Hi, I'd like you to design a mobile robot for our rental fleet: a low, flat-topped carrier that takes cartons between warehouse racks by itself. Customers rent them for peak season and don't spare them. They get overloaded on one side, hit by trolleys and driven over bad joints in the floor. We want 300 a year.

It carries 600 kg, with the load's centre up to 100 mm off the middle and 400 mm above the deck. People load it by hand, so keep the deck under 350 mm. Stay within 950 x 1,400 mm overall, and let it turn round on the spot in a 1.6 m aisle. I need 1.4 m/s, 8 hours on a charge and a weight of about 200 kg. Floors have humps and dips of 10 mm, and it must keep its grip on them, full or empty. They also get mopped, so wheel spray mustn't reach the electrics. It has to use our 48 V docks: three sprung pins in a row, 34 mm apart and 112 mm above the floor, with 30 A on the outer two and a 24 V pilot in the middle. People share the aisles, so ISO 3691-4 applies, and on a dry floor it must brake from full speed within 1 m, forwards or backwards. One technician with a jack and hand tools should change a worn drive tyre at the customer's within an hour. A dead, empty robot must be movable by hand.

Aim for a build cost of €12,000. The builder is a sheet-metal and machining shop with two welders, and there is €20,000 for tooling in all.

# The design

## What the wheels must carry

My mass budget is 86 kg for the frame, 28 for deck and upper band, 29 for the drives, 40 for arms and casters, 24 for the battery, 9 for electronics and 12 for covers. That makes 228 kg, or 828 kg laden, so each side carries 4.1 kN. With the load 100 mm off to one side and the casters 500 mm apart, that side takes 70% of the 600 kg.

The hard case is grip. A robot of 228 kg and one of 828 kg must both drive and brake over a 10 mm hump.

## Two driven wheels in the middle

Four steered drive modules would also turn on the spot, but they need twice the drive motors and four steering axes, which the €12,000 can't bear. I use two driven wheels on the middle cross axis and four bought swivel casters. Over its bumpers the body is 852 x 1,252 x 300 mm. With the corners cut off it sweeps a circle of 1.41 m. Square corners would sweep 1.51 m and leave only 43 mm a side in the aisle.

## Keeping a third of the weight on the drive wheels

Six wheels on a rigid frame fail at once: a 10 mm hump under the front casters lifts the middle axle 5 mm. Sprung drive wheels fail on load. Laden grip needs about 1.3 kN on each, but an empty side weighs only 1.1 kN, so such a spring would lift the casters off the floor.

So the frame stands on four pivots, 310 mm ahead of and behind the axle. On each side a rocker carries the drive wheel and the rear caster. A second arm carries the front caster, and its tail bears on the rocker above the axle through a bronze slider. The casters swivel 150 mm beyond the pivots, so the drive wheels carry 150/460, about a third, of the weight. The casters' 40 mm trail moves that share between 26% and 38% of what each pivot carries.

The arms swing freely to 1.5 degrees, which takes 460 x sin 1.5° = 12 mm of hump, or 11 mm with a caster trailing toward the axle. Then rubber buffers end the travel. If a side's whole weight, 4.06 kN with the load central, lands on its drive wheel, the buffer takes 4.06 x 310/185 = 6.8 kN, and a welded seat spreads that into the top plate. At 2.5 degrees the wheel has risen 13.5 mm and is 2.4 mm below the top plate, so a 210 mm wheel would touch.

The arms are 12.7 mm S235 plate, bored after laser cutting. Each turns on a hardened 42CrMo4 pin in two bronze bushes, held by a lug at both ends. With the load off centre by 71 mm both ways, one pivot takes 57 + 236 = 293 kg, and its caster at most 293 x 310/420 = 216 kg at rest on a level floor, against a rating of 300 kg.

## Drive and braking

Each wheel has a 750 W, 48 V servo motor and a 20:1 hub gearbox in line. The two units leave 96 mm between their tails. They give 2.4 x 20 x 0.9 = 43 Nm at each wheel, 90 Nm peak, and 1.57 m/s. Rolling at 2% drag takes 8 Nm, and accelerating at 1 m/s² another 41 Nm; the peak rating covers both. The hub is rated for 6 kN of wheel load and sees 5.2 kN at worst, shocks aside, when a whole side lands on it with the load 100 mm off to that side.

Braking at 2 m/s² takes 828 x 2 x 0.1/2 = 83 Nm a wheel. The brake reaction presses the drive wheels down going forwards and relieves them going backwards, so backwards I brake at 1.5 m/s². Spring brakes hold the robot at standstill.

## A frame that is also the housing

The battery is 150 mm tall. Stood on the top plate it would reach 371 mm, above the deck limit, so it goes down between the wheels. That sets the structure: a folded pan and a top plate, both 4.76 mm S355MC, joined by two rails, side walls and end walls into a box 191 mm deep. The battery lies in front, the power electronics behind, and the motors in a tunnel between two bulkheads. Rails, bulkheads and splash walls screen both bays from the wheels.

The deck is 6.35 mm aluminium. In steel of that thickness it would weigh about 31 kg more. Four aluminium ribs rest on posts over the side walls. Under an even load an outer rib carries 1.6 kN over 624 mm: 125 Nm, or 54 MPa in the rib alone.

## Seeing all round

One front scanner can't see behind. Two 270-degree safety scanners hang at opposite corners and look out through an open waist, 195 mm above the floor. Two pressure-sensitive bumpers close a ring round the robot, each wrapping one end and running on along one side, and each end and side has a stop button. All report to a safety controller, which monitors the braking ramp and then sets the brakes. A guarded button at the rear frees the brakes from a small standby pack, only while it is held.

## Processes for 300 a year

One large cover mould could take most of the tooling money, so the covers are laser-cut, folded DC01. Frame plates have tabs and slots and locate each other, which saves the two welders measuring. Lugs are reamed in line after welding. Pins, posts and rims are turned. The tyre is the one moulded piece: TPU, moulded onto its rim and keyed into two grooves. Motors, gearboxes, casters, scanners, battery and controls are bought, except for two circuit boards made to my layout.

## Power, dock and cables

The 48 V, 50 Ah battery gives 2,160 usable Wh. Electronics take 185 W, and driving takes 320 W for a quarter of the time, a mean of 80 W, so it lasts 8.1 hours. Current passes a 50 A fuse, an isolator and two contactors. The charging contacts are dead until the pilot closes a third contactor. The pilot contact sits 3 mm deeper than the others, so it makes last and breaks first.

The main loom lies on the top plate. Motor leads have slack for the rockers and pass the rear bulkhead in split glands. No cable crosses the open waist.

## Assembly and tyre change

The frame is welded and coated. Each side's running gear is built on the bench and comes up through the pan, then pins, sills and belly cover go in. Most electrics follow from above, then band, wiring, skirts, bumpers and deck.

For a tyre, the bumper is pulled out of its carrier along that side. The carrier, the side skirt and a bolted sill come off, the side is jacked just clear, and eight M8 screws free the wheel. It leaves straight through its arch.

## Check against the brief

The model that follows doesn't have the lower scan plane that tests may call for below. Before its release, the stops on a wet floor must be measured and the scanners' fields set to them.

- **Payload, 600 kg:** casters and hubs are within rating at rest on a level floor. Where a twisted floor lifts one caster, another takes up to (293 + 189) x 310/420 = 356 kg against 300, so stronger casters are needed. By estimate no wheel lifts in an emergency stop with the load's centre where the brief allows it. To be tested.
- **Deck height, footprint, aisle:** met, at 300 mm, 852 x 1,252 mm and a 1.41 m circle, against 350 mm, 950 x 1,400 mm and 1.6 m.
- **Speed:** met, 1.57 m/s against 1.4.
- **Eight hours:** not shown: 8.1 on paper if it drives a quarter of the time, with almost no reserve. Once the battery has lost 2% of its capacity it falls short, so it must be larger. To be tested.
- **About 200 kg:** missed, at 228 kg. The steel frame is the main cause. Thinner plate would raise its stress when an arm lands on a buffer, so I ask you: will 228 kg do?
- **10 mm humps and grip:** travel met for a single hump, at 11 mm with the casters at their worst, but for a dip only on new tyres: each millimetre of wear takes one off, so the buffers' gaps must grow. A hump right beside a dip can land an arm on its buffer. On a twisted floor one caster may lift, while both drive wheels stay down. Grip is to be tested.
- **Spray:** the bays are screened, but no sealing grade is claimed. The motors and encoders lie outside them, open to the wheels through the rails' notches, so their order must name one. To be tested.
- **Docks:** met for voltage, pin places, height and 30 A, on 16 mm² leads. The contacts lie 15.5 and 18.5 mm behind the bumper's face: do your pins reach that far?
- **Braking within 1 m:** 0.62 m forwards and 0.82 m backwards by calculation, before the scanners' response time. With the load 100 mm off, the lighter wheel slips and backwards takes about 0.91 m. That leaves 0.06 s for the response; if it takes longer, the reverse speed must come down. To be tested. A wet floor, or a load off to one side that lets the lighter wheel slip, will take longer. I therefore set the scanners' stop fields to cover the longest stop measured on a wet floor with the load 100 mm off, plus the response time, so the robot halts for people further away.
- **ISO 3691-4:** to be assessed. Objects lower than 195 mm pass under the scan plane. Bumpers round the ends and corners alone would leave 764 mm of each side bare, where a turning robot can strike a foot, so they run on along both sides, though that adds a carrier to take off for a tyre. If tests show that the scanners miss a person lying on the floor, their plane must come down, and with it the skirts' ledges and lights, which end just below it.
- **Tyre change, moving by hand:** both provided for, to be tested, the tyre against your hour. Pushing takes 45 N at 2% drag plus the gearboxes' own, still to be worked out.
- **€12,000 and €20,000 tooling:** not costed, which must be done before release. Two drives, bought casters and folded covers serve them.
- **300 a year:** the processes suit it; the two welders' hours are not costed.
- **Overloading, trolleys:** neither is shown. The model has no load sensing yet, and a blow on skirts and band has to be worked out.

Two more weak spots remain. Swinging the casters round under full load may take about 40 Nm a wheel, nearly all the rated torque. And if a hump above 11 mm, or one beside a dip, puts a side's whole weight on its buffer, I estimate up to 190 MPa in the frame with the load central. With the load 100 mm off to that side the weight is 29% higher, which makes 190 x 1.29 = 245 MPa and would pass the 235 MPa at which S235 yields. The frame's plates are therefore S355MC, which yields at 355 MPa and is made for cold forming, so the pan's bends keep their 5 mm radius. Its turned lugs and posts are S355J2. The shock of landing comes on top. If it adds about 15% to that weight, it passes the hub's rating and brings the tyre to the top plate, so hub and gap must be sized for it, and the first frame still gets a proof load, and then a run over such a hump at full speed with the load 100 mm off.

design.py (build123d, millimetres) builds the pieces and their assembly, and ends with product, the parts list, where each made piece names the folder of its shop programs. Its other words: bodies: what moves as one, the first standing still; joins: how the copies of a body hold; joints: a tree, each at 0 in the pose drawn; stops: copies that meet at the end of a range; loops: pins that close a linkage; couples: gears, screws, belts and cables; rolls: how it runs on the floor; order: each copy with the way it comes from, and how far; show: about six seconds of the product at work; along: threaded on before the wire is fixed; bends: pressed aside as the other moves; carries: the load of its use; yearly: how many are made in a year; spec: the ratings, loads, sizes and flows of such a product; drives: what moves each axis; tools: tool points with their payload; unit: two parts of one bought reducer or screw; harnesses: wires and cables with their ends, holds and runs, cut to length. Part 1 of 4:

FILE: design.py
"""Flat-deck warehouse mobile robot for 600 kg. Its front faces -y, its left side +x; z = 0 is the floor."""
import math

from build123d import *


# ---------------------------------------------------------------- Stock thicknesses
SKIRT_T, BAND_T, BRACKET_T, FRAME_T, PLATE_T, ARM_T = 1.52, 1.9, 3.04, 4.76, 6.35, 12.7
FRAME_R = 5  # inside radius of the base pan's bends
CLEAR = {3: 3.4, 4: 4.5, 5: 5.5, 6: 6.6, 8: 9, 10: 11}  # ISO 273 medium
WIDE = {4: 5.5, 5: 6.6}  # holes in which a cover is set to its seams
BUMPER_SLOT, TAB_SLOT = (9, 6), (8, 5)  # take up the folds of a skirt and of the welded pan
CLINCH_HOLE = {4: 5.4, 5: 6.4}
PANEL_HOLE = 22.3  # IEC 60947-5-1
LEAD_HOLE, LIGHT_HOLE, DECK_SINK = 10, 5, 18

# ---------------------------------------------------------------- Outside
LENGTH, WIDTH, HEIGHT = 1200, 800, 300
CHAMFER, SIDE_BEND = 90, 35  # what a corner takes off the width, and its angle to the side
HALF_L, HALF_W, END_BEND = LENGTH / 2, WIDTH / 2, 90 - SIDE_BEND
CORNER_X, CORNER_Y, FACET = HALF_W - CHAMFER, HALF_L - CHAMFER / math.tan(math.radians(SIDE_BEND)), CHAMFER / math.sin(math.radians(SIDE_BEND))
SEAM = 0.8
PANEL_HALF, SIDE_SKIRT_HALF = 172, 382  # the seams, from the middle of an end and of a side
SIDE_SKIRT_Z, END_SKIRT_Z, LEDGE_Z, BAND_Z = 47, 47, 173, 214
DECK_Z = HEIGHT - PLATE_T
BAND_TOP, PANEL_TOP, BAND_R, BAND_FLANGE = DECK_Z - 1, 290, 25, 30
FITTING_Z = 254  # stop buttons, range sensors and side cameras
SIDE_STOP_U, SIDE_SONAR_U, END_SONAR_U = -155, 340, 128
STAY_U, STAY_Z, STAY_SCREWS = 408, 279, (-11, 11)
SLOT_U, SLOT_RUN, SLOT_Z, SLOT_H, SLOT_R = 436, 136, 255, 14, 4  # corner slots: start on the side, run along the chamfer
WINDOW_T, WINDOW_LAP = 2, 6
PORT_AT, PORT_SIZE = (-97, 275), (28, 9)
RECESS_W, RECESS_H, RECESS_Z = 130, 66, 117
SPOT_D, SPOT_HEAD_Z, SPOT_TILT = 34, 91, 10
RECESS_DEPTH, CAMERA_Z, SPOT_Z = 36, 132, 100
RECESS_STUDS = [(u, RECESS_Z + v) for u in (-81, 81) for v in (-20, 20)]
CAMERA_SCREWS = [(-22.5, CAMERA_Z), (22.5, CAMERA_Z)]
BUTTON_U, BUTTON_Z = 113, 124
NUMBER_PLATE, NUMBER_PLATE_AT = (176, 73, 1), (268, 117)
SIDE_LIGHT, END_LIGHT = 700, 280
LIGHT_FRONT, LIGHT_BACK, LIGHT_FOOT, LIGHT_H, LIGHT_WALL = 36, 62, 78, 15, 2  # depths behind the skirt's face
STRIP_DEPTH, LIGHT_SCREW_DEPTH, SIDE_PLUG_U, END_PLUG_U = 50, 70.5, 250, 100
SIDE_LIGHT_SCREWS, END_LIGHT_SCREWS = (-290, -90, 90, 290), (-75, 75)
BUMPER_Z, BUMPER_H, BUMPER_PROUD, CARRIER_DEPTH, CARRIER_BACK, CARRIER_LIP, CARRIER_GAP = 55, 16, 26, 10, 2, 1.5, 2.5
STOP_TRAVEL, STOP_PROUD, STOP_COLLAR, KNOB_PROUD = 4, 18, 5, 10  # buttons and knobs stay behind the bumper
ISOLATOR_U, RELEASE_X, RELEASE_GUARD, RELEASE_TRAVEL = 240, 265, 8, 3  # in the band, on the left side and at the rear left
END_RUN, STUB_RUN, FLANK_RUN = 2 * CORNER_X, CORNER_Y - SIDE_SKIRT_HALF, 2 * SIDE_SKIRT_HALF
END_CORNERS, FACET_CORNERS, STUB_CORNERS = (END_BEND, END_BEND), (END_BEND, SIDE_BEND), (0, SIDE_BEND)  # the bends at both ends of each run of bumper
END_BUMPER_SCREWS, FACET_BUMPER_SCREWS, STUB_BUMPER_SCREWS = (-250, -100, 100, 250), (-45, 45), (-22, 22)
FLANK_BUMPER_SCREWS = (-350, -140, 140, 350)  # into the pan, clear of the sill

# ---------------------------------------------------------------- Running gear
TRACK, WHEEL_D, WHEEL_W, RIM_D = 560, 200, 50, 184
AXLE_Z = WHEEL_D / 2
TYRE_LAND, TYRE_KEYS, TYRE_KEY = 2, (13, 37), (5, 2.5)  # the bare rim on which the mould closes; grooves that key the tyre, and their width and depth
CASTER_X, CASTER_Y, CASTER_H, CASTER_D, TRAIL, CASTER_PLATE_T = 250, 460, 150, 125, 40, 5
TWIN_W, TWIN_PITCH, CASTER_WELL = 22, 26, 210
CASTER_PLATE, CASTER_HOLES = (100, 85, 10), [(x, y) for x in (-40, 40) for y in (-30, 30)]  # ISO 22883 plate, 80 x 60
# The frame stands on four pivots. On each side a rocker carries the drive wheel and the rear caster, and a caster arm the front caster;
# the arm's tail bears on the rocker right above the axle, so a third of the weight is on the drive wheels wherever the load lies
# The arms swing freely over a hump or dip of 12 mm, and then land on rubber. A side's whole laden weight (4.1 kN) on the drive wheel puts 6.8 kN on its buffer
# and squeezes it 3.2 mm, which ends the travel; the slider has then used 7.7 of its 10 mm, so the link pin never acts as a stop
PIVOT_Y, PIVOT_Z, FREE_ROCK, ROCK = 310, AXLE_Z, 1.5, 2.5
LINK_Z, LINK_D, LINK_PRESS, LINK_EYE, LINK_HEAD = 183, 12, 0.03, 17, (18, 3)
SLIDER, SLIDER_W, SLIDER_PLAY, SLIDER_TRAVEL = (24, 18, 4), 15.5, 0.1, 10  # length, height, corner radius
ARM_X, ARM_BOTTOM, ARM_TAIL, ARM_TIP, PAD_LAP, PAD_NOTCH = 245, 30, 72, 427, 50, 6  # ARM_X: the rocker arm's outer face
LUG_D, LUG_H, RAIL_LUG_H, LUG_SPIGOT, PIN_BORE, PIN_D, PIN_L = 45, 26, 40, 36, 25, 24.95, 195
BUSH_D, BUSH_L, BUSH_FLANGE, BUSH_PRESS, SHIM_T, END_PLAY = 32, 21.5, 3.5, 0.05, 1, 0.3
BOSS_D, BOSS_SEAT = 50, 46
PIN_HEAD, PIN_SLOT, PIN_FLAT = 6, 6.8, 8.5
KEEPER_SCREWS = [(y, 36) for y in (-20, 0, 20)]
BUFFER_D, BUFFER_H, BUFFER_STUD, BUMP_Y, DROOP_Y = 50, 15, 25, 125, 415
BUFFER_SEAT = (104, 70, 10)
STRIKER, STRIKER_TAB = (54, 60, 10), 12  # the plate that meets a buffer, and the arm's tab in it
RATIO, SPIGOT_D, ADAPTER_L, GEARBOX_PCD, MOTOR_PCD = 20, 106, 30, 124, 90
HUB_D, HUB_FLANGE_D, HUB_PCD, RIM_RECESS, RIM_SINK = 120, 160, 142, 13, 27
WHEEL_X = TRACK / 2 - WHEEL_W / 2  # the wheel's inner face

# ---------------------------------------------------------------- Frame
CLEARANCE, PAN_TOP = 30, 70
FLOOR_Z, CEILING_Z = CLEARANCE + FRAME_T, BAND_Z + BAND_T
TOP_Z = CEILING_Z + FRAME_T
RAIL_X, WALL_X, WALL_Y, BULKHEAD_Y = 140, 310, 505, 60  # a rail's outer face; the others' inner faces
CORE_X, CORE_Y, CORE_CHAMFER = WALL_X + FRAME_T, WALL_Y + FRAME_T, 30
SIDE_LEDGE, END_LEDGE = HALF_W - CORE_X, HALF_L - CORE_Y
ARCH_Z, END_ARCH_Z, WHEEL_ARCH_Z, WHEEL_GAP, WALL_LEG, MOTOR_NOTCH, SPLASH_TOP = 152, 172, 204, 106, (114, 355), (52, 160, 35), 170.5
WELL_X, BELLY_HALF, BELLY_SCREWS = 155, 80, [(x, y) for x in (-120, 120) for y in (-70, 70)]
HATCH_HALF, HATCH_Z = 124, (50, 164)  # the end walls' windows
SILL_HALF, SILL_Z, SILL_SCREWS = 174, (60, 98), [(way * y, 80) for way in (-1, 1) for y in (126, 144, 162)]
TAB_L, TAB_H, TAB_PLAY = 40, 4, 0.4
RAIL_TABS, SIDE_WALL_TABS, END_WALL_TABS = (-240, -110, 110, 240), ((-260, 260), (-360, -200, 0, 200, 360)), ((-80, 80), (-210, 210))
BULKHEAD_TABS = (0,), (-80, 80)
BAY_HALF, BATTERY_BAY, POWER_BAY = 129, (-499, -72), (69, 480)
# Cables cross the bulkheads in split glands, whose holes pass the plugs and lugs: the bore, and places (x, z) in the rear bulkhead
GLAND_HOLE, FRONT_GLAND = 25, (0, 197)
GLANDS = {"Battery gland": (15.8, [(0, 165)]), "Motor gland": (10.5, [(100, 194), (-100, 194)]), "Encoder gland": (5.4, [(55, 190), (-55, 190)])}
EARTH_STUDS, DRIVE_STUDS = [(40, 125), (-40, 125)], [(-50, 32), (-50, -32)]  # on the rear bulkhead and on a drive's lid
DRAG_AT, DRAG_T = (-80, 522), 3
BOSS_X = (RAIL_X + RAIL_LUG_H + BUSH_FLANGE + END_PLAY, WALL_X - LUG_H - SHIM_T - BUSH_FLANGE - END_PLAY)
CASTER_ARM_X = sum(BOSS_X) - (ARM_X - ARM_T)  # its outer face: it sits on the same boss, turned round
LINK_GRIP, CLIP_D, CLIP_T = 32.2, 10, 1.2  # from the link pin's head to its groove, for DIN 6799: it takes a coated plate that is rolled 0.8 over
LINK_WASHER_T, LINK_SHIM_T = 2.5, 1.2
SPLASH_Y = CORE_Y + 35
RIB_W, RIB_H, RIB_L, RIB_YS = 38.1, 19.05, 740, (-420, -125, 125, 420)
POST_X, POST_D, POST_SPIGOT, POST_THREAD, POST_DRILL = 312, 25, 12, 20, 26
POST_H = DECK_Z - RIB_H - TOP_Z
POSTS = [(x, y) for y in RIB_YS for x in (POST_X, -POST_X)]
SKIRT_SCREW_Z, SKIRT_TAB_W, SKIRT_TAB_TOP, ARCH_COVER = 198, 30, 206, 166
SIDE_SKIRT_TABS, END_SKIRT_TABS, CORNER_TAB_X, CORNER_TAB_Y = (-350, -140, 140, 350), (-148, 148), 205, 420
LINER_Z, LINER_LEG, LINER_SCREW = (175, 215), 38, 27
BAND_SCREW_DEPTH, SIDE_BAND_SCREWS, PANEL_SCREWS, BAND_END_SCREW = 20, (-290, -90, 90, 290), (-153, 153), 230
STAY_W, STAY_FOOT, STAY_SCREW_DEPTH = 40, 50, 38
GUSSET_DEPTH, GUSSET_TOP, GUSSET_TAB, STOP_GUSSET = 36, 285, 14, 28
SIDE_GUSSETS, END_GUSSETS = (-310, SIDE_STOP_U - STOP_GUSSET, SIDE_STOP_U + STOP_GUSSET, 35, 170, 310), (-PANEL_HALF, -STOP_GUSSET, STOP_GUSSET, PANEL_HALF)
SKIRT_RIBS, SKIRT_RIB_DEPTH, HOOK_H, HOOK_PLAY = (-330, -125, 125, 330), 48, 6, 0.6
GROMMET_HOLE, GROMMET_Z = 12, 125
DOCK_HALF, DOCK_TOP, DOCK_Z = 80, 150, 112
CHARGE_BLOCK, CHARGE_SCREWS, CHARGE_RADIUS, CHARGE_SINK = (130, 56, 14), [(u, v) for u in (-56, 56) for v in (-19, 19)], 5, 7
CONTACT_D, CONTACT_FLATS, CONTACT_H, CONTACT_STUD, CONTACT_SEAT = 26, 22, 5, 28, (22.2, 26.6, 7)
CONTACTS = [(-34, 7), (34, 7), (0, 10)]  # place and depth of seat: plus, minus and the pilot, which makes last and breaks first
WASHER_T, CLAMP_NUT_H = 1.6, 6.8
ISOLATOR_SCREWS = [(-28, 0), (28, 0)]
FAN_U, FAN_SCREWS = 68, [(u, v) for u in (-20, 20) for v in (-20, 20)]

# ---------------------------------------------------------------- Electrics
SCANNER_X, SCANNER_Y, SCAN_Z, SCANNER_BODY, SCANNER_BACK, HOOD_D = 319, 519, 195, 80, 47, 54
SCANNER_SCREWS, SCANNER_FEET, LEVEL_H = [(-22, 30), (22, 30)], [(-18, 70), (18, 70), (0, 100)], 7  # each foot is set between two nuts
AERIALS = [(-SCANNER_X, -SCANNER_Y), (SCANNER_X, SCANNER_Y)]
BATTERY, BATTERY_Y, BATTERY_FEET = (250, 370, 150), -264, [(x, y) for x in (-95, 95) for y in (-140, 140)]
STRAP_Y, STRAP_W, STRAP_HALF, STRAP_SCREWS = -300, 50, 158, [(x, y) for x in (-149, 149) for y in (-14, 14)]
PAD_X, PAD_T, PAD_SQUEEZE = 95, 10, 3
TRAY, TRAY_Y, TRAY_SCREWS = (252, 400), 273, [(x, y) for x, y in ((-112, 185), (112, 185), (0, -185), (0, -60))]
TRAY_Z = FLOOR_Z + PLATE_T
BOARD, BOARD_T, BOARD_HOLES, STANDOFF_H = (130, 100), 1.6, [(x, y) for x in (-60, 60) for y in (-45, 45)] + [(0, -45)], 8
EAR_T, RING_T, LINK_T = 2.5, 1.2, 1.9
CONTACTOR_PITCH, CONTACTOR_STUD, CONTACTOR_H, TERMINAL_H = 55, 11, 58, 20
CONVERTER_X, CONVERTER_Y = 272, 103  # the rear screw of each converter
FUSE_STUDS, BLOCK_STUDS, BUS_STUDS, ISOLATOR_STUDS = (-15, 15), (-33, -11, 11, 33), (-44, -22, 0, 22, 44), (-13, 13)
# Bought units: case (length, width, height), holes in the ears, places (x, y, turn)
TRAY_UNITS = {
    "Servo drive": ((130, 97, 36), [(x, y) for x in (-71, 71) for y in (-35, 35)], [(72, 155, 90), (-72, 155, 90)]),
    "Contactor": ((40, 40, 55), [(-27, 0), (27, 0)], [(25, 345 + k * CONTACTOR_PITCH, 0) for k in (0, -1, 1)]),
    "Main fuse": ((48, 24, 17), [(-30, 0), (30, 0)], [(-45, 305, 90)]),
    "Branch fuse": ((48, 24, 17), [(-30, 0), (30, 0)], [(-62, 404, 90)]),
    "Fuse block": ((86, 30, 17), [(-49, 0), (49, 0)], [(110, 299, 90)]),
    "Bus bar": ((108, 22, 17), [(-60, 0), (60, 0)], [(-110, 310, 90)]),
}
TOP_UNITS = {
    "Computer": ((150, 105, 48), [(x, y) for x in (-81, 81) for y in (-38, 38)], [(-292, -242, 90)]),
    "Safety controller": ((170, 90, 44), [(x, y) for x in (-91, 91) for y in (-15, 15)], [(-283, 272, 90)]),
    "Network switch": ((80, 54, 26), [(-46, 0), (46, 0)], [(267, -64, -90)]),
    "Inertial unit": ((40, 40, 22), [(-26, 0), (26, 0)], [(-255, -62, 90)]),
    "Converter 24 V": ((74, 74, 32), [(-43, 0), (43, 0)], [(CONVERTER_X, CONVERTER_Y - 43, -90)]),
    "Converter 12 V": ((62, 60, 28), [(-37, 0), (37, 0)], [(-CONVERTER_X, CONVERTER_Y - 37, 90)]),
    "Standby pack": ((90, 48, 36), [(-51, 0), (51, 0)], [(68, -526, 180)]),
}
UNITS = TRAY_UNITS | TOP_UNITS
BOARDS = {"Body board": (285, -255, -90), "Power board": (285, 245, -90)}
# The boards' plugs, with the net on each pin; the amps of the loads that the body board switches
BODY_LOADS = {"FAN": 0.08, "LAMP": 0.02, "SPOT": 0.13, "SOUNDER": 0.04, "LIGHT1": 0.29, "LIGHT2": 0.29, "LIGHT3": 0.13, "LIGHT4": 0.13}
BODY_PLUGS = {
    "J1": ["+24V", "GND", "CANH", "CANL"],
    "J2": [net for n in (3, 6) for net in ("+5V", f"SONAR{n}", "GND")],
    "J3": [net for n in (1, 2, 4, 5, 7, 8) for net in ("+5V", f"SONAR{n}", "GND")],
    "J4": [net for n in (1, 2, 3, 4) for net in ("+24V", f"LIGHT{n}")],
    "J5": ["+24V", "FAN", "+24V", "LAMP", "+24V", "SPOT", "+24V", "SOUNDER", "BUTTON", "GND", "+24V", "GND"],
}
POWER_PLUGS = {
    "J1": ["+48V", "GND", "PRECHARGE", None],
    "J2": ["+48V_A", "GND", "OUT24", "GND", "GND", "OUT24"],
    "J3": ["+48V_B", "GND", "OUT12", "GND", "GND", "OUT12"],
    "J4": ["+24V_SAFE", "+24V", "+24V", "+24V_DRIVE", "+24V_DRIVE", "GND", "GND", "GND", "GND", "GND"],
    "J5": ["+12V_PC", "+12V_LAN", "GND", "GND"],
    "J6": ["COIL", "GND", "PILOT_ON", "DOCK", "GND", None, None, None],
}
# Plugs: width, height and depth of the socket's mouth
MOUTH = {"RJ45": (14, 13.5, 13.5), "USB-A": (16.5, 8.5, 12.5), "USB-C": (12.5, 7, 7), "SMA": (8.5, 8.5, 4.5), "SB50": (36, 16.5, 15.5), "XT90": (21.5, 10.5, 10.5),
         "MR60": (19.5, 8.5, 8.5), "JST PH 2": (6.2, 4.9, 4.8), "JST XH 2": (7.7, 6.1, 5.3), "JST XH 3": (10.2, 6.1, 5.3), "JST XH 4": (12.7, 6.1, 5.3), "JST XH 6": (17.7, 6.1, 5.3), "JST PH 6": (14.2, 4.9, 4.8),
         "Micro-Fit 2x1": (7.3, 4.3, 6.3), "Micro-Fit 2x2": (7.3, 7.3, 6.3), "Micro-Fit 2x3": (10.3, 7.3, 6.3), "Micro-Fit 2x4": (13.3, 7.3, 6.3), "Micro-Fit 2x5": (16.3, 7.3, 6.3), "Micro-Fit 2x6": (19.3, 7.3, 6.3), "Mini-Fit 2x3": (14.2, 10, 9.5),
         **{f"pluggable 3.81 {n}": (3.81 * n + 1.3, 11.5, 6.3) for n in (2, 3, 4, 6, 8)}}
# Sockets: plug and place, on a unit's front face (along, height) or, for the drives, on the lid
SOCKETS = {
    "Computer": {"aerial1": ("SMA", -62, 31), "service": ("USB-A", -38, 31), "camera": ("USB-A", -38, 14), "power": ("pluggable 3.81 2", -4, 14), "can": ("pluggable 3.81 3", 12, 14),
                 "lan": ("RJ45", 33, 14), "left": ("USB-A", 33, 32), "right": ("USB-A", 57, 14), "aerial2": ("SMA", 62, 31)},
    "Safety controller": {"lan": ("RJ45", -70, 13), "power": ("pluggable 3.81 2", -52, 13), "out": ("pluggable 3.81 8", -27, 13), "brake": ("pluggable 3.81 3", 0, 13),
                          "edges": ("pluggable 3.81 6", 23, 13), "checks": ("Micro-Fit 2x5", 48, 13), "speed1": ("Micro-Fit 2x3", -72, 31), "speed2": ("Micro-Fit 2x3", 52, 31),
                          "stops": ("pluggable 3.81 4", -40, 31), "scan1": ("Micro-Fit 2x4", -18, 31), "scan2": ("Micro-Fit 2x4", 30, 31)},
    "Standby pack": {"power": ("Micro-Fit 2x2", 0, 18)},
    "Network switch": {"1": ("RJ45", -29, 14), "2": ("RJ45", -13, 14), "3": ("RJ45", 3, 14), "4": ("RJ45", 19, 14), "power": ("pluggable 3.81 2", 32.5, 14)},
    "Inertial unit": {"bus": ("Micro-Fit 2x2", 0, 12)},
    "Converter 24 V": {"power": ("Mini-Fit 2x3", 0, 13)},
    "Converter 12 V": {"power": ("Micro-Fit 2x3", 0, 13)},
    "Servo drive": {"motor": ("MR60", -50, 0), "encoder": ("Micro-Fit 2x5", -14, 0), "speed": ("Micro-Fit 2x3", 5, 0), "signal": ("Micro-Fit 2x6", 25, 0), "supply": ("XT90", 51, 0)},
}


# ================================================================ Sketches and features used throughout
def contour(*corners):
    """A closed outline through corners (x, y) or (x, y, radius)."""
    with BuildSketch() as outline:
        with BuildLine():
            Polyline([c[:2] for c in corners], close=True)
        make_face()
        for x, y, radius in (c for c in corners if len(c) > 2 and c[2]):
            fillet(outline.vertices().sort_by_distance((x, y, 0))[0], radius)
    return outline.sketch


def window(x0, y0, x1, y1, radius=0):
    return contour((x0, y0, radius), (x1, y0, radius), (x1, y1, radius), (x0, y1, radius))


def oblong(width, height, radius=0, at=(0, 0)):
    return window(at[0] - width / 2, at[1] - height / 2, at[0] + width / 2, at[1] + height / 2, radius)


def hexagon(flats):
    return contour(*ring(flats / math.cos(math.pi / 6), 6))


def ring(diameter, count, start=0):
    """Points evenly spaced on a pitch circle."""
    return [(diameter / 2 * math.cos(a), diameter / 2 * math.sin(a)) for a in (math.radians(start + 360 * k / count) for k in range(count))]


def mitre(depth, bend):
    """How far a mitre runs along an edge in that depth."""
    return depth * math.tan(math.radians(bend / 2))


def plan(inset):
    """The eight corners of the body's plan, drawn in by inset, anticlockwise from the front."""
    x, y, u, v = HALF_W - inset, HALF_L - inset, CORNER_X - mitre(inset, END_BEND), CORNER_Y - mitre(inset, SIDE_BEND)
    return [(-u, -y), (u, -y), (x, -v), (x, v), (u, y), (-u, y), (-x, v), (-x, -v)]


def folded(path, thickness, radius=None):
    """The section of a bent sheet that lies to the left of a path; radius is the inside radius of its bends."""
    radius, points = radius or thickness, [Vector(*p) for p in path]
    ways = [(b - a).normalized() for a, b in zip(points, points[1:])]
    near, far = [], []
    for point, before, after in zip(points, ways[:1] + ways, ways + ways[-1:]):
        across = point + Vector(0, 0, 1).cross(before + after) * thickness / (1 + before.dot(after))
        turn = before.cross(after).Z
        radii = (0, 0) if abs(turn) < 1e-6 else (radius + thickness, radius) if turn > 0 else (radius, radius + thickness)
        near.append((point.X, point.Y, radii[0]))
        far.append((across.X, across.Y, radii[1]))
    return contour(*near, *far[::-1])


def pad(sketch, start, end, plane=Plane.XY, mode=Mode.ADD):
    """Extrudes a sketch between two heights above a plane."""
    extrude(plane.offset(start) * sketch, amount=end - start, dir=plane.z_dir, mode=mode)


def pocket(sketch, start, end, plane=Plane.XY):
    pad(sketch, start, end, plane, Mode.SUBTRACT)


def bosses(points, diameter, start, end, plane=Plane.XY, mode=Mode.ADD):
    with BuildSketch() as circles:
        with Locations(*points):
            Circle(diameter / 2)
    pad(circles.sketch, start, end, plane, mode)


def holes(points, diameter, start, end, plane=Plane.XY):
    bosses(points, diameter, start, end, plane, Mode.SUBTRACT)


def slotted(points, size, start, end, plane):
    with BuildSketch() as long_holes:
        with Locations(*points):
            SlotOverall(*size)
    pocket(long_holes.sketch, start, end, plane)


def turned(*profile, mode=Mode.ADD):
    """Revolves an outline of (radius, z) about Z."""
    revolve(Plane.XZ * contour(*profile), Axis.Z, mode=mode)


def flange(start, end, out, up, thickness, leg=0, radius=None):
    """A right-angled bend and a straight leg on the edge from start to end of a sheet's inside face. The sheet runs toward out and turns toward up."""
    r, start, out, up = radius or thickness, Vector(start), Vector(out).normalized(), Vector(up).normalized()
    with BuildSketch() as section:
        with Locations((0, r)):
            Circle(r + thickness)
            Circle(r, mode=Mode.SUBTRACT)
            Rectangle(2 * (r + thickness), 2 * (r + thickness), align=(Align.MIN, Align.MAX), mode=Mode.INTERSECT)
        if leg:
            with Locations((r, r)):
                Rectangle(thickness, leg, align=Align.MIN)
    along = Vector(end) - start
    extrude(Plane(start, out, out.cross(up)) * section.sketch, amount=along.length, dir=along.normalized())


CENTRE = [(0, 0)]
FACE = Plane.XZ  # a cover's outer face: x along it, height upward, the robot behind it toward +y
UP, DOWN, INWARD = (0, 0, 1), (0, 0, -1), (0, 1, 0)
HALF_TURN = Rot(0, 0, 180)
FRONT, RIGHT = Pos(0, -HALF_L), Pos(-HALF_W, 0) * Rot(0, 0, -90)
REAR, LEFT = HALF_TURN * FRONT, HALF_TURN * RIGHT
FACETS = [Pos(sx * (HALF_W - CHAMFER / 2), sy * (HALF_L + CORNER_Y) / 2) * Rot(0, 0, sx * (90 + sy * SIDE_BEND)) for sx, sy in ((1, -1), (-1, -1), (-1, 1), (1, 1))]
STUBS = [side * Pos(way * (SIDE_SKIRT_HALF + STUB_RUN / 2), 0) for side, way in ((LEFT, -1), (RIGHT, 1), (RIGHT, -1), (LEFT, 1))]
BUMPER_RUNS = [(FRONT, END_BUMPER_SCREWS), (REAR, END_BUMPER_SCREWS), *((f, FACET_BUMPER_SCREWS) for f in FACETS), *((f, STUB_BUMPER_SCREWS) for f in STUBS), (RIGHT, FLANK_BUMPER_SCREWS), (LEFT, FLANK_BUMPER_SCREWS)]
SCANNERS = [turn * Pos(SCANNER_X, -SCANNER_Y, TOP_Z) * Rot(0, 0, END_BEND) for turn in (Pos(), HALF_TURN)]


def on(face, along, height, depth=0):
    """A place on one of the body's faces, with its z pointing out."""
    return face * Pos(along, depth, height) * Rot(90, 0, 0)


def in_plan(place, points):
    return [tuple((place * Pos(*p)).position)[:2] for p in points]


def seat(x, y, turn, z=0):
    return Pos(x, y, z) * Rot(0, 0, turn)


def ear_holes(units):
    return [p for _, ears, places in units.values() for place in places for p in in_plan(seat(*place), ears)]


BAND_SCREWS = [(u, BAND_SCREW_DEPTH) for u in SIDE_BAND_SCREWS] + [(way * (HALF_L - BAND_SCREW_DEPTH), HALF_W - BAND_END_SCREW) for way in (-1, 1)]
BAND_FIXINGS = [p for side in (RIGHT, LEFT) for p in in_plan(side, BAND_SCREWS)] + [p for end in (FRONT, REAR) for p in in_plan(end, [(u, BAND_SCREW_DEPTH) for u in PANEL_SCREWS])]
STAYS = [side * Pos(u, BAND_T, TOP_Z) for side in (RIGHT, LEFT) for u in (-STAY_U, STAY_U)]
GUSSETS = [face * Pos(u, 0) for faces, places in (((RIGHT, LEFT), SIDE_GUSSETS), ((FRONT, REAR), END_GUSSETS)) for face in faces for u in places]
STAY_FIXINGS = [p for stay in STAYS for p in in_plan(stay, [(0, STAY_SCREW_DEPTH)])]
SCANNER_FIXINGS = [p for scanner in SCANNERS for p in in_plan(scanner, SCANNER_FEET)]
STRAP_FIXINGS = in_plan(Pos(0, STRAP_Y), STRAP_SCREWS)
BOARD_FIXINGS = [p for place in BOARDS.values() for p in in_plan(seat(*place), BOARD_HOLES)]
BUFFERS = [(side * (x - ARM_T / 2), y) for side in (1, -1) for x, y in ((ARM_X, BUMP_Y), (ARM_X, DROOP_Y), (CASTER_ARM_X, -DROOP_Y))]
PIVOTS = [(PIVOT_Y, PIVOT_Z), (-PIVOT_Y, PIVOT_Z)]
LINER_X, LINER_Y = CORE_X - CORE_CHAMFER - LINER_SCREW, CORE_Y - CORE_CHAMFER - LINER_SCREW


# ================================================================ Deck and upper band
def make_deck():
    with BuildPart() as deck:
        pad(contour(*((*p, BAND_R + BAND_T) for p in plan(0))), 0, PLATE_T)
        with Locations(*((x, y, PLATE_T) for x, y in POSTS)):
            CounterSinkHole(CLEAR[8] / 2, DECK_SINK / 2, counter_sink_angle=90)  # for ISO 10642 M8
    return deck.part


def make_deck_rib():
    with BuildPart() as rib:
        Box(RIB_L, RIB_W, RIB_H)
        with Locations((-POST_X, 0), (POST_X, 0)):
            Hole(CLEAR[8] / 2)
    return rib.part


def corner_path(way, inset, more):
    """The run of a corner slot round the band's bend, drawn in by inset and lengthened by more at each end."""
    path = [(SLOT_U - more, inset), (CORNER_Y - mitre(inset, SIDE_BEND), inset), *in_plan(seat(CORNER_Y, 0, SIDE_BEND), [(SLOT_RUN + more, inset)])]
    return [(way * x, y) for x, y in path][::way]


def corner_slot(way):
    with BuildPart() as slot:
        pad(folded(corner_path(way, -1, 0), BAND_T + 2, BAND_R - 1), SLOT_Z - SLOT_H / 2, SLOT_Z + SLOT_H / 2)
        first, *_, last = slot.faces().sort_by(Axis.X)
        fillet([edge for end in (first, last) for edge in end.edges().sort_by(SortBy.LENGTH)[:2]], SLOT_R)
    return slot.part


def band_half():
    """What the band's two sides share: a length with both its chamfers and their slots."""
    end, bend = HALF_W - PANEL_HALF - SEAM / 2, 2 * BAND_T
    side_flange, end_flange = 400, (CHAMFER + 45, end - 20)
    pad(folded([(-HALF_L, end), (-HALF_L, CHAMFER), (-CORNER_Y, 0), (CORNER_Y, 0), (HALF_L, CHAMFER), (HALF_L, end)], BAND_T, BAND_R), BAND_Z, BAND_TOP)
    # Flanges that reach under the top plate, each between two reliefs
    feet = [((-side_flange, BAND_T), (side_flange, BAND_T), INWARD)]
    feet += [((way * (HALF_L - BAND_T), end_flange[0]), (way * (HALF_L - BAND_T), end_flange[1]), (-way, 0, 0)) for way in (-1, 1)]
    for a, b, inward in feet:
        pocket(window(a[0] - 2, a[1] - 2, b[0] + 2, b[1] + 2), BAND_Z, BAND_Z + bend)
        flange((*a, BAND_Z + bend), (*b, BAND_Z + bend), DOWN, inward, BAND_T, BAND_FLANGE - bend)
    holes(BAND_SCREWS, CLINCH_HOLE[5], BAND_Z, CEILING_Z)
    for way in (-1, 1):
        add(corner_slot(way), mode=Mode.SUBTRACT)
    holes([(u, FITTING_Z) for u in (-SIDE_SONAR_U, SIDE_STOP_U, 0, SIDE_SONAR_U)], PANEL_HOLE, -BAND_T, 0, FACE)
    holes([(way * STAY_U + u, STAY_Z) for way in (-1, 1) for u in STAY_SCREWS], CLEAR[4], -BAND_T, 0, FACE)


def make_band_half():
    with BuildPart() as band:
        band_half()
    return band.part


def make_left_band_half():  # with the isolator, clear of the charger, and the brake release, under the hand that pushes
    with BuildPart() as band:
        band_half()
        holes([(ISOLATOR_U, FITTING_Z)], 36, -BAND_T, 0, FACE)
        holes([(ISOLATOR_U + u, FITTING_Z + v) for u, v in ISOLATOR_SCREWS], CLEAR[5], -BAND_T, 0, FACE)
        holes([(HALF_W - RELEASE_X, FITTING_Z)], PANEL_HOLE, HALF_L - BAND_T, HALF_L, Plane.YZ)
    return band.part


def band_panel():
    """What the band's two end panels share: a channel with a stop button between two range sensors."""
    half = PANEL_HALF - SEAM / 2
    pad(folded([(14, PANEL_TOP), (0, PANEL_TOP), (0, BAND_Z), (BAND_FLANGE, BAND_Z)], BAND_T), -half, half, Plane.YZ)
    holes([(u, FITTING_Z) for u in (-END_SONAR_U, 0, END_SONAR_U)], PANEL_HOLE, -BAND_T, 0, FACE)
    holes([(u, BAND_SCREW_DEPTH) for u in PANEL_SCREWS], CLINCH_HOLE[5], BAND_Z, CEILING_Z)


def make_front_band_panel():
    with BuildPart() as panel:
        band_panel()
        pocket(oblong(*PORT_SIZE, 2, PORT_AT), -BAND_T, 0, FACE)
    return panel.part


def make_rear_band_panel():  # with the fan's grille and the sounder
    with BuildPart() as panel:
        band_panel()
        holes([(-FAN_U, FITTING_Z)], PANEL_HOLE, -BAND_T, 0, FACE)
        holes([(FAN_U + u, FITTING_Z + v) for u, v in FAN_SCREWS], CLEAR[4], -BAND_T, 0, FACE)
        for row, width in enumerate((24, 40, 46, 46, 40, 24)):
            pocket(oblong(width, 4, 1.5, (FAN_U, FITTING_Z + 7 * (row - 2.5))), -BAND_T, 0, FACE)
    return panel.part


def make_band_stay():  # steadies the band's upper edge
    with BuildPart() as stay:
        pad(folded([(0, STAY_Z - TOP_Z + 9), (0, 0), (STAY_FOOT, 0)], BAND_T), -STAY_W / 2, STAY_W / 2, Plane.YZ)
        holes([(u, STAY_Z - TOP_Z) for u in STAY_SCREWS], CLINCH_HOLE[4], -BAND_T, 0, FACE)
        holes([(0, STAY_SCREW_DEPTH)], WIDE[4], 0, BAND_T)
    return stay.part


def make_corner_window():
    """Smoked pane behind a corner slot, about the corner of the plan."""
    path = [(x - CORNER_Y, y) for x, y in corner_path(1, BAND_T, WINDOW_LAP)]
    with BuildPart() as pane:
        pad(folded(path, WINDOW_T, BAND_R - WINDOW_T), -SLOT_H / 2 - WINDOW_LAP, SLOT_H / 2 + WINDOW_LAP)
    return pane.part


# ================================================================ Skirts, waist and bumpers
SKIRT_BEND = 2 * SKIRT_T


def upstand(face, u, width, ledge):
    a, b = ((face * Pos(u + way * width / 2, ledge - SKIRT_BEND, LEDGE_Z)).position for way in (-1, 1))
    flange(a, b, Plane(face).y_dir, UP, SKIRT_T, SKIRT_TAB_TOP - LEDGE_Z - SKIRT_T)


def skirt_tabs(face, places, ledge):
    """Tabs bent up from a ledge's inner edge."""
    for u in places:
        upstand(face, u, SKIRT_TAB_W, ledge)
    slotted([(u, SKIRT_SCREW_Z) for u in places], TAB_SLOT, -ledge, SKIRT_T - ledge, Plane(on(face, 0, 0)))


def light_seat(screws, plug):
    holes([(u, LIGHT_SCREW_DEPTH) for u in screws], CLINCH_HOLE[4], LEDGE_Z - SKIRT_T, LEDGE_Z)
    for u in (-plug, plug):
        pocket(oblong(14, 10, 2, (u, STRIP_DEPTH)), LEDGE_Z - SKIRT_T, LEDGE_Z)


def make_side_skirt():
    half = SIDE_SKIRT_HALF - SEAM / 2
    with BuildPart() as skirt:
        pad(folded([(SIDE_LEDGE - SKIRT_BEND, LEDGE_Z), (0, LEDGE_Z), (0, SIDE_SKIRT_Z)], SKIRT_T), -half, half, Plane.YZ)
        skirt_tabs(Pos(), SIDE_SKIRT_TABS, SIDE_LEDGE)
        upstand(Pos(), 0, ARCH_COVER, SIDE_LEDGE)  # closes the wheel arch
        light_seat(SIDE_LIGHT_SCREWS, SIDE_PLUG_U)
        slotted([(u, BUMPER_Z) for u in FLANK_BUMPER_SCREWS], BUMPER_SLOT, -SKIRT_T, 0, FACE)
    return skirt.part


def make_skirt_rib():
    """Stiffens a side skirt's ledge, stands on the pan's flange and hooks behind it."""
    top, back = LEDGE_Z - SKIRT_T, SKIRT_T + FRAME_T + HOOK_PLAY
    with BuildPart() as rib:
        pad(contour((SKIRT_T, PAN_TOP), (back, PAN_TOP), (back, PAN_TOP - HOOK_H / 2), (back + 2, PAN_TOP - HOOK_H), (back + 10, PAN_TOP - HOOK_H, 2), (SKIRT_RIB_DEPTH, top - 10, 5),
                    (SKIRT_RIB_DEPTH, top), (SKIRT_T + 4, top), (SKIRT_T, top - 4)), 0, BRACKET_T)
    return rib.part


def end_skirt():
    half = PANEL_HALF - SEAM / 2
    pad(folded([(END_LEDGE - SKIRT_BEND, LEDGE_Z), (0, LEDGE_Z), (0, END_SKIRT_Z)], SKIRT_T), -half, half, Plane.YZ)
    skirt_tabs(Pos(), END_SKIRT_TABS, END_LEDGE)
    light_seat(END_LIGHT_SCREWS, END_PLUG_U)
    slotted([(u, BUMPER_Z) for u in END_BUMPER_SCREWS[1:3]], BUMPER_SLOT, -SKIRT_T, 0, FACE)
    holes([(0, BUMPER_Z)], LEAD_HOLE, -SKIRT_T, 0, FACE)  # the bumper's lead


def make_front_skirt():
    with BuildPart() as skirt:
        end_skirt()
        pocket(oblong(RECESS_W, RECESS_H, 4, (0, RECESS_Z)), -SKIRT_T, 0, FACE)
        holes([(-BUTTON_U, BUTTON_Z), (BUTTON_U, BUTTON_Z)], PANEL_HOLE, -SKIRT_T, 0, FACE)
        holes(RECESS_STUDS, 4, -SKIRT_T, 0, FACE)
    return skirt.part


def make_rear_skirt():  # with a window for the charging block
    with BuildPart() as skirt:
        end_skirt()
        pocket(oblong(CHARGE_BLOCK[0] + 4, CHARGE_BLOCK[1] + 4, 6, (0, DOCK_Z)), -SKIRT_T, 0, FACE)
    return skirt.part


def make_corner_skirt_a():
    """Front left and rear right corner, about the corner of the plan's rectangle: three walls, each with its share of the ledge."""
    home = Pos(HALF_W, -HALF_L).inverse()
    end, side = HALF_W - PANEL_HALF - SEAM / 2, HALF_L - SIDE_SKIRT_HALF - SEAM / 2
    at_end, at_side = lambda depth: SEAM / 2 + mitre(depth, END_BEND), lambda depth: SEAM / 2 + mitre(depth, SIDE_BEND)
    near, far_end, far_side = SKIRT_BEND, END_LEDGE - SKIRT_BEND, SIDE_LEDGE - SKIRT_BEND
    round_core = in_plan(FACETS[0].inverse(), [(CORE_X + 5, CORE_CHAMFER + 2 - CORE_Y), (CORE_X - CORE_CHAMFER - 2, -CORE_Y - 5)])
    x0, x1, y0, y1, f = HALF_W - end, CORNER_X, -CORNER_Y, side - HALF_L, FACET / 2
    ledges = [
        (FRONT, [(x0, near), (x1 - at_end(near), near), (x1 - at_end(far_end), far_end), (x0, far_end)], END_BUMPER_SCREWS[3:]),
        (FACETS[0], [(at_end(near) - f, near), (f - at_side(near), near), (f - at_side(far_side - 3), far_side - 3), *round_core, (at_end(far_end - 3) - f, far_end - 3)], FACET_BUMPER_SCREWS),
        (LEFT, [(y0 + at_side(near), near), (y1, near), (y1, far_side), (y0 + at_side(far_side), far_side)], [u - SIDE_SKIRT_HALF - STUB_RUN / 2 for u in STUB_BUMPER_SCREWS]),
    ]
    with BuildPart() as skirt:
        pad(folded([(-end, 0), (-CHAMFER, 0), (0, HALF_L - CORNER_Y), (0, side)], SKIRT_T), END_SKIRT_Z, LEDGE_Z - SKIRT_BEND)
        for face, ledge, screws in ledges:
            face = home * face
            a, b = ((face * Pos(u, SKIRT_T, LEDGE_Z - SKIRT_BEND)).position for u, _ in ledge[:2])
            flange(a, b, UP, Plane(face).y_dir, SKIRT_T)
            pad(contour(*ledge), LEDGE_Z - SKIRT_T, LEDGE_Z, Plane(face))
            slotted([(u, BUMPER_Z) for u in screws], BUMPER_SLOT, -SKIRT_T, 0, Plane(on(face, 0, 0)))
        skirt_tabs(home * FRONT, [CORNER_TAB_X], END_LEDGE)
        skirt_tabs(home * LEFT, [-CORNER_TAB_Y], SIDE_LEDGE)
    return skirt.part


def make_corner_skirt_b():
    """Front right and rear left corner."""
    other_hand = make_corner_skirt_a()
    with BuildPart() as skirt:
        mirror(other_hand, Plane.YZ)
    return skirt.part


def make_recess_housing():
    """The black box behind the front recess, with its ears on the skirt's inner face."""
    x, z, ear = RECESS_W / 2 + 1, RECESS_H / 2 + 1 - SKIRT_T, 90
    with BuildPart() as housing:
        pad(folded([(-ear, 0), (-x, 0), (-x, RECESS_DEPTH), (x, RECESS_DEPTH), (x, 0), (ear, 0)], SKIRT_T), RECESS_Z - z, RECESS_Z + z)
        for way in (-1, 1):
            flange((2 - x, RECESS_DEPTH, RECESS_Z + way * z), (x - 2, RECESS_DEPTH, RECESS_Z + way * z), (0, 0, way), (0, -1, 0), SKIRT_T, RECESS_DEPTH - 2)
        holes(RECESS_STUDS, CLEAR[4], -SKIRT_T, 0, FACE)
        back = FACE.offset(-RECESS_DEPTH)
        holes(CAMERA_SCREWS, CLEAR[3], -SKIRT_T, 0, back)
        holes([(0, SPOT_Z)], PANEL_HOLE, -SKIRT_T, 0, back)
        pocket(oblong(20, 12, 2, (0, CAMERA_Z)), -SKIRT_T, 0, back)
    return housing.part


def make_waist_liner():  # closes a corner of the waist, about the corner of the core
    leg, height = CORE_CHAMFER + LINER_LEG, LINER_Z[1] - LINER_Z[0]
    with BuildPart() as liner:
        pad(folded([(0, leg), (0, CORE_CHAMFER), (-CORE_CHAMFER, 0), (-leg, 0)], SKIRT_T), -height / 2, height / 2)
        holes([(-CORE_CHAMFER - LINER_SCREW, 0)], CLEAR[4], 0, SKIRT_T, FACE)
        holes([(CORE_CHAMFER + LINER_SCREW, 0)], CLEAR[4], 0, SKIRT_T, Plane.YZ)
    return liner.part


def make_number_plate():
    with BuildPart() as plate:
        pad(oblong(*NUMBER_PLATE[:2], 5), 0, NUMBER_PLATE[2])
    return plate.part


def diffuser_section():
    return folded([(LIGHT_FOOT, LIGHT_WALL), (LIGHT_BACK, LIGHT_WALL), (LIGHT_BACK, LIGHT_H), (LIGHT_FRONT + 9, LIGHT_H), (LIGHT_FRONT, LIGHT_H - 9), (LIGHT_FRONT, 0)], LIGHT_WALL, 1)


def diffuser(length, screws):
    with BuildPart() as cover:
        pad(diffuser_section(), -length / 2, length / 2, Plane.YZ)
        holes([(u, LIGHT_SCREW_DEPTH) for u in screws], LIGHT_HOLE, 0, LIGHT_WALL)  # with room to grow when warm
    return cover.part


def make_side_diffuser():
    return diffuser(SIDE_LIGHT, SIDE_LIGHT_SCREWS)


def make_end_diffuser():
    return diffuser(END_LIGHT, END_LIGHT_SCREWS)


BARB, BARB_L = 1.2, 2.5  # the carrier's lips catch the rubber's foot


def carrier_section():
    top, inner = BUMPER_H / 2, BUMPER_H / 2 - CARRIER_LIP
    half = [(0, top), (-CARRIER_DEPTH, top), (-CARRIER_DEPTH, inner), (BARB_L - 0.8 - CARRIER_DEPTH, inner - BARB), (BARB_L - CARRIER_DEPTH, inner - BARB), (BARB_L - CARRIER_DEPTH, inner), (-CARRIER_BACK, inner)]
    return contour(*half, *((y, -z) for y, z in half[::-1]))


def mitred(section, start, end, bends):
    """A length of profile along x, with its ends cut for those corners of the plan."""
    reach = BUMPER_PROUD + 2
    pad(section, start - reach, end + reach, Plane.YZ)
    pad(contour((start, 0), (start - mitre(reach, bends[0]), -reach), (end + mitre(reach, bends[1]), -reach), (end, 0)), -BUMPER_H, BUMPER_H, mode=Mode.INTERSECT)


def carrier(run, screws, bends):
    mitred(carrier_section(), CARRIER_GAP - run / 2, run / 2 - CARRIER_GAP, bends)
    holes([(u, 0) for u in screws], CLEAR[4], 0, CARRIER_BACK, FACE)


def make_end_carrier():
    with BuildPart() as rail:
        carrier(END_RUN, END_BUMPER_SCREWS, END_CORNERS)
        holes(CENTRE, LEAD_HOLE, 0, CARRIER_BACK, FACE)
    return rail.part


def make_corner_carrier():
    with BuildPart() as rail:
        carrier(FACET, FACET_BUMPER_SCREWS, FACET_CORNERS)
    return rail.part


def make_side_carrier():
    with BuildPart() as rail:
        carrier(STUB_RUN, STUB_BUMPER_SCREWS, STUB_CORNERS)
    return rail.part


def make_flank_carrier():  # along a side skirt; it comes off for a change of tyre
    with BuildPart() as rail:
        carrier(FLANK_RUN, FLANK_BUMPER_SCREWS, (0, 0))
    return rail.part


# ================================================================ Welded frame
def tabs(lower, upper=(), thickness=FRAME_T):
    for u in lower:
        pad(window(u - TAB_L / 2, FLOOR_Z - TAB_H, u + TAB_L / 2, FLOOR_Z), 0, thickness)
    for u in upper:
        pad(window(u - TAB_L / 2, CEILING_Z, u + TAB_L / 2, CEILING_Z + TAB_H), 0, thickness)


def slots(level):
    """Slots for the walls' lower (0) or upper (1) tabs."""
    along, across, middle = TAB_L + TAB_PLAY, FRAME_T + TAB_PLAY, FRAME_T / 2
    with BuildSketch() as pattern:
        for side in (1, -1):
            with Locations(*((side * (RAIL_X - middle), y) for y in RAIL_TABS), *((side * (WALL_X + middle), y) for y in SIDE_WALL_TABS[level])):
                Rectangle(across, along)
            with Locations(*((x, side * (WALL_Y + middle)) for x in END_WALL_TABS[level])):
                Rectangle(along, across)
            with Locations(*((x, side * (BULKHEAD_Y + BRACKET_T / 2)) for x in BULKHEAD_TABS[level])):
                Rectangle(along, BRACKET_T + TAB_PLAY)
            if not level:
                with Locations(*((side * (RAIL_X - BRACKET_T / 2), y) for y in (-SPLASH_Y, SPLASH_Y))):
                    Rectangle(BRACKET_T + TAB_PLAY, along)
    pocket(pattern.sketch, 0, FRAME_T)


def tie_holes(name):
    """Where the tie mounts are screwed to that piece."""
    return [p for base, place in TIES.values() if base == f"{name}-1" for p in in_plan(AT[name][0].inverse() * place, TIE_SCREW)]

def make_base_pan():
    corners, home = plan(SKIRT_T + FRAME_T + FRAME_R), Pos(0, 0, -CLEARANCE)
    with BuildPart() as pan:
        pad(contour(*corners), 0, FRAME_T)
        for a, b in zip(corners, corners[1:] + corners[:1]):
            a, b = Vector(*a, FRAME_T), Vector(*b, FRAME_T)
            along = (b - a).normalized()
            # The sides are open at the drive wheels, which come straight off their hubs
            gap = [(a + b) / 2 + along * way * (WHEEL_GAP + 3) for way in (-1, 1)] if abs(along.X) < 1e-6 else []
            ends = [a + along * 3, *gap, b - along * 3]
            for start, end in zip(ends[::2], ends[1::2]):
                flange(start, end, along.cross(Vector(UP)), UP, FRAME_T, PAN_TOP - FLOOR_Z - FRAME_R, FRAME_R)
        # The rear flange rises to carry the charging block
        dock = Plane(on(home * REAR, 0, 0, SKIRT_T + FRAME_T))
        pad(contour((-DOCK_HALF, PAN_TOP), (DOCK_HALF, PAN_TOP), (DOCK_HALF, DOCK_TOP, 10), (-DOCK_HALF, DOCK_TOP, 10)), 0, FRAME_T, dock)
        pocket(oblong(96, 32, 8, (0, DOCK_Z)), 0, FRAME_T, dock)
        holes([(u, DOCK_Z + v) for u, v in CHARGE_SCREWS], 4, 0, FRAME_T, dock)
        for face, screws in BUMPER_RUNS:
            wall = Plane(on(home * face, 0, BUMPER_Z, SKIRT_T + FRAME_T))
            holes([(u, 0) for u in screws], 4, 0, FRAME_T, wall)
            if screws is END_BUMPER_SCREWS:
                holes(CENTRE, LEAD_HOLE, 0, FRAME_T, wall)
        # Each side's running gear comes up through the floor
        holes([(x, y) for x in (-CASTER_X, CASTER_X) for y in (-CASTER_Y, CASTER_Y)], CASTER_WELL, 0, FRAME_T)
        half = [(42, 50, 8), (WELL_X, 50, 8), (WELL_X, CASTER_Y, 0), (303, CASTER_Y, 0), (303, PIVOT_Y + 30, 5), (295, PIVOT_Y + 15, 5), (295, WHEEL_GAP, 5), (HALF_W, WHEEL_GAP, 0)]
        well = half + [(x, -y, r) for x, y, r in half[::-1]]
        for side in (1, -1):
            pocket(contour(*((side * x, y, r) for x, y, r in well)), 0, FRAME_T)
        slots(0)
        holes(in_plan(Pos(0, BATTERY_Y), BATTERY_FEET), 21.5, 0, FRAME_T)
        holes(in_plan(Pos(0, TRAY_Y), TRAY_SCREWS) + BELLY_SCREWS, 4, 0, FRAME_T)
        holes([DRAG_AT], 5, 0, FRAME_T)
    return pan.part


def make_belly_cover():
    """Closes the floor under both motors."""
    with BuildPart() as cover:
        pad(oblong(2 * WELL_X, 2 * BELLY_HALF, 10), 0, SKIRT_T)
        holes(BELLY_SCREWS, CLEAR[4], 0, SKIRT_T)
    return cover.part


def make_top_plate():
    with BuildPart() as plate:
        pad(contour(*((*p, BAND_R) for p in plan(5))), 0, FRAME_T)
        for y0, y1 in (BATTERY_BAY, POWER_BAY):
            pocket(window(-BAY_HALF, y0, BAY_HALF, y1, 8), 0, FRAME_T)
        slots(1)
        holes([(SCANNER_X, -SCANNER_Y), (-SCANNER_X, SCANNER_Y)], HOOD_D + 4, 0, FRAME_T)
        holes(POSTS, POST_SPIGOT + 0.3, 0, FRAME_T)
        holes(BAND_FIXINGS, WIDE[5], 0, FRAME_T)
        for gusset in GUSSETS:
            pocket(oblong(FRAME_T + TAB_PLAY, GUSSET_TAB + TAB_PLAY, at=(0, BAND_SCREW_DEPTH)), 0, FRAME_T, Plane(gusset))
        holes(BUFFERS, CLEAR[10], 0, FRAME_T)
        holes(AERIALS, PANEL_HOLE, 0, FRAME_T)
        holes(SCANNER_FIXINGS, 5, 0, FRAME_T)
        holes(STAY_FIXINGS + STRAP_FIXINGS + ear_holes(TOP_UNITS) + tie_holes("Top plate"), 4, 0, FRAME_T)
        holes(BOARD_FIXINGS, 3, 0, FRAME_T)
    return plate.part


def make_rail():
    """Shuts both bays off from the wheels; its notch opens only into the motors' tunnel, between the bulkheads."""
    half, top, radius = MOTOR_NOTCH
    with BuildPart() as rail:
        notch = [(-half, FLOOR_Z), (-half, top, radius), (half, top, radius), (half, FLOOR_Z)]
        pad(contour((-WALL_Y, FLOOR_Z), *notch, (WALL_Y, FLOOR_Z), (WALL_Y, CEILING_Z), (-WALL_Y, CEILING_Z)), 0, FRAME_T)
        tabs(RAIL_TABS, RAIL_TABS)
        holes(tie_holes("Rail"), 4, 0, FRAME_T)
        holes(PIVOTS, LUG_SPIGOT + 0.3, 0, FRAME_T)
        holes([(SIDE_PLUG_U, GROMMET_Z)], GROMMET_HOLE, 0, FRAME_T)
    return rail.part


def make_side_wall():
    """The side of the waist's core; it stands on two legs between the arches for the wheels."""
    end, (inner, outer) = CORE_Y - CORE_CHAMFER - 3, WALL_LEG
    half = [(45, WHEEL_ARCH_Z, 30), (inner, ARCH_Z - 12, 30), (inner, FLOOR_Z, 0), (outer, FLOOR_Z, 0), (outer, ARCH_Z, 30), (end, ARCH_Z, 0), (end, CEILING_Z, 0)]
    with BuildPart() as wall:
        pad(contour(*half, *((-y, z, r) for y, z, r in half[::-1])), 0, FRAME_T)
        tabs(*SIDE_WALL_TABS)
        holes(PIVOTS, LUG_SPIGOT + 0.3, 0, FRAME_T)
        holes([(y + u, z + v) for y, z in PIVOTS for u, v in KEEPER_SCREWS], 4, 0, FRAME_T)
        holes(SILL_SCREWS, 6, 0, FRAME_T)
        holes([(y, SKIRT_SCREW_Z) for y in (-CORNER_TAB_Y, *SIDE_SKIRT_TABS, CORNER_TAB_Y)], 4, 0, FRAME_T)
        holes([(y, sum(LINER_Z) / 2) for y in (-LINER_Y, LINER_Y)], 4, 0, FRAME_T)
        holes([(SIDE_PLUG_U, GROMMET_Z)], GROMMET_HOLE, 0, FRAME_T)
    return wall.part


def make_sill():
    """Ties a side wall's legs together across the wheel arch and closes the pan's side; it comes off for a change of tyre."""
    depth, half = SIDE_LEDGE - SKIRT_T, WHEEL_GAP - 1
    with BuildPart() as sill:
        pad(folded([(0, SILL_Z[1]), (0, CLEARANCE), (depth, CLEARANCE), (depth, PAN_TOP)], FRAME_T, FRAME_R), -half, half, Plane.ZY)
        pad(window(-SILL_HALF, SILL_Z[0], SILL_HALF, SILL_Z[1], 5), 0, FRAME_T)
        holes(SILL_SCREWS, CLEAR[6], 0, FRAME_T)
    return sill.part


def make_end_wall():
    end, leg = CORE_X - CORE_CHAMFER - 3, RAIL_X + 6
    half = [(leg, FLOOR_Z, 0), (leg, END_ARCH_Z, 40), (end, END_ARCH_Z, 0), (end, CEILING_Z, 0)]
    with BuildPart() as wall:
        pad(contour(*half, *((-x, z, r) for x, z, r in half[::-1])), 0, FRAME_T)
        tabs(*END_WALL_TABS)
        pocket(window(-HATCH_HALF, HATCH_Z[0], HATCH_HALF, HATCH_Z[1], 12), 0, FRAME_T)
        holes(tie_holes("End wall"), 4, 0, FRAME_T)
        holes([(x, SKIRT_SCREW_Z) for x in (-CORNER_TAB_X, *END_SKIRT_TABS, CORNER_TAB_X)], 4, 0, FRAME_T)
        holes([(x, sum(LINER_Z) / 2) for x in (-LINER_X, LINER_X)], 4, 0, FRAME_T)
    return wall.part


def bulkhead(glands):
    """Shuts a bay off from the motors' tunnel, from the pan to the top plate."""
    pad(window(FRAME_T - RAIL_X, FLOOR_Z, RAIL_X - FRAME_T, CEILING_Z), 0, BRACKET_T)
    tabs(*BULKHEAD_TABS, BRACKET_T)
    holes(glands, GLAND_HOLE, 0, BRACKET_T)


def make_bulkhead():
    with BuildPart() as wall:
        bulkhead([FRONT_GLAND])
    return wall.part


def make_rear_bulkhead():
    with BuildPart() as wall:
        bulkhead([place for _, places in GLANDS.values() for place in places])
        holes(EARTH_STUDS, 5, 0, BRACKET_T)
    return wall.part


def make_splash_wall():
    """Carries a rail on to the end skirt, and shuts the bay's end off from the caster's well."""
    foot, end, step = HALF_L - SKIRT_T - FRAME_T - TAB_PLAY, HALF_L - SKIRT_T - 1, PAN_TOP + 1
    with BuildPart() as wall:
        pad(contour((CORE_Y, FLOOR_Z), (foot, FLOOR_Z, FRAME_R + 1), (foot, step), (end, step), (end, SPLASH_TOP, 2), (CORE_Y, SPLASH_TOP)), 0, BRACKET_T)
        tabs([SPLASH_Y], thickness=BRACKET_T)
    return wall.part


def make_band_gusset():
    """Stands on the top plate and takes a push on the band or on a stop button; x is the depth behind the band's face."""
    near, far, height = BAND_SCREW_DEPTH - GUSSET_TAB / 2, BAND_SCREW_DEPTH + GUSSET_TAB / 2, GUSSET_TOP - TOP_Z
    with BuildPart() as gusset:
        pad(contour((BAND_T, 0), (near, 0), (near, -TAB_H), (far, -TAB_H), (far, 0), (GUSSET_DEPTH, 0), (GUSSET_DEPTH, 8, 3), (12, height, 3), (BAND_T, height, 3)), 0, FRAME_T)
    return gusset.part


def welded_lug(height):
    r, s, b = LUG_D / 2, LUG_SPIGOT / 2, PIN_BORE / 2
    with BuildPart() as lug:
        turned((b, -TAB_H), (s - 0.5, -TAB_H), (s, 0.5 - TAB_H), (s, 0), (r, 0), (r, height - 1), (r - 1, height), (b, height))
        chamfer(lug.edges().filter_by(GeomType.CIRCLE).group_by(SortBy.RADIUS)[0], 0.8)
    return lug.part


def make_pivot_lug():
    return welded_lug(LUG_H)


def make_rail_lug():
    return welded_lug(RAIL_LUG_H)
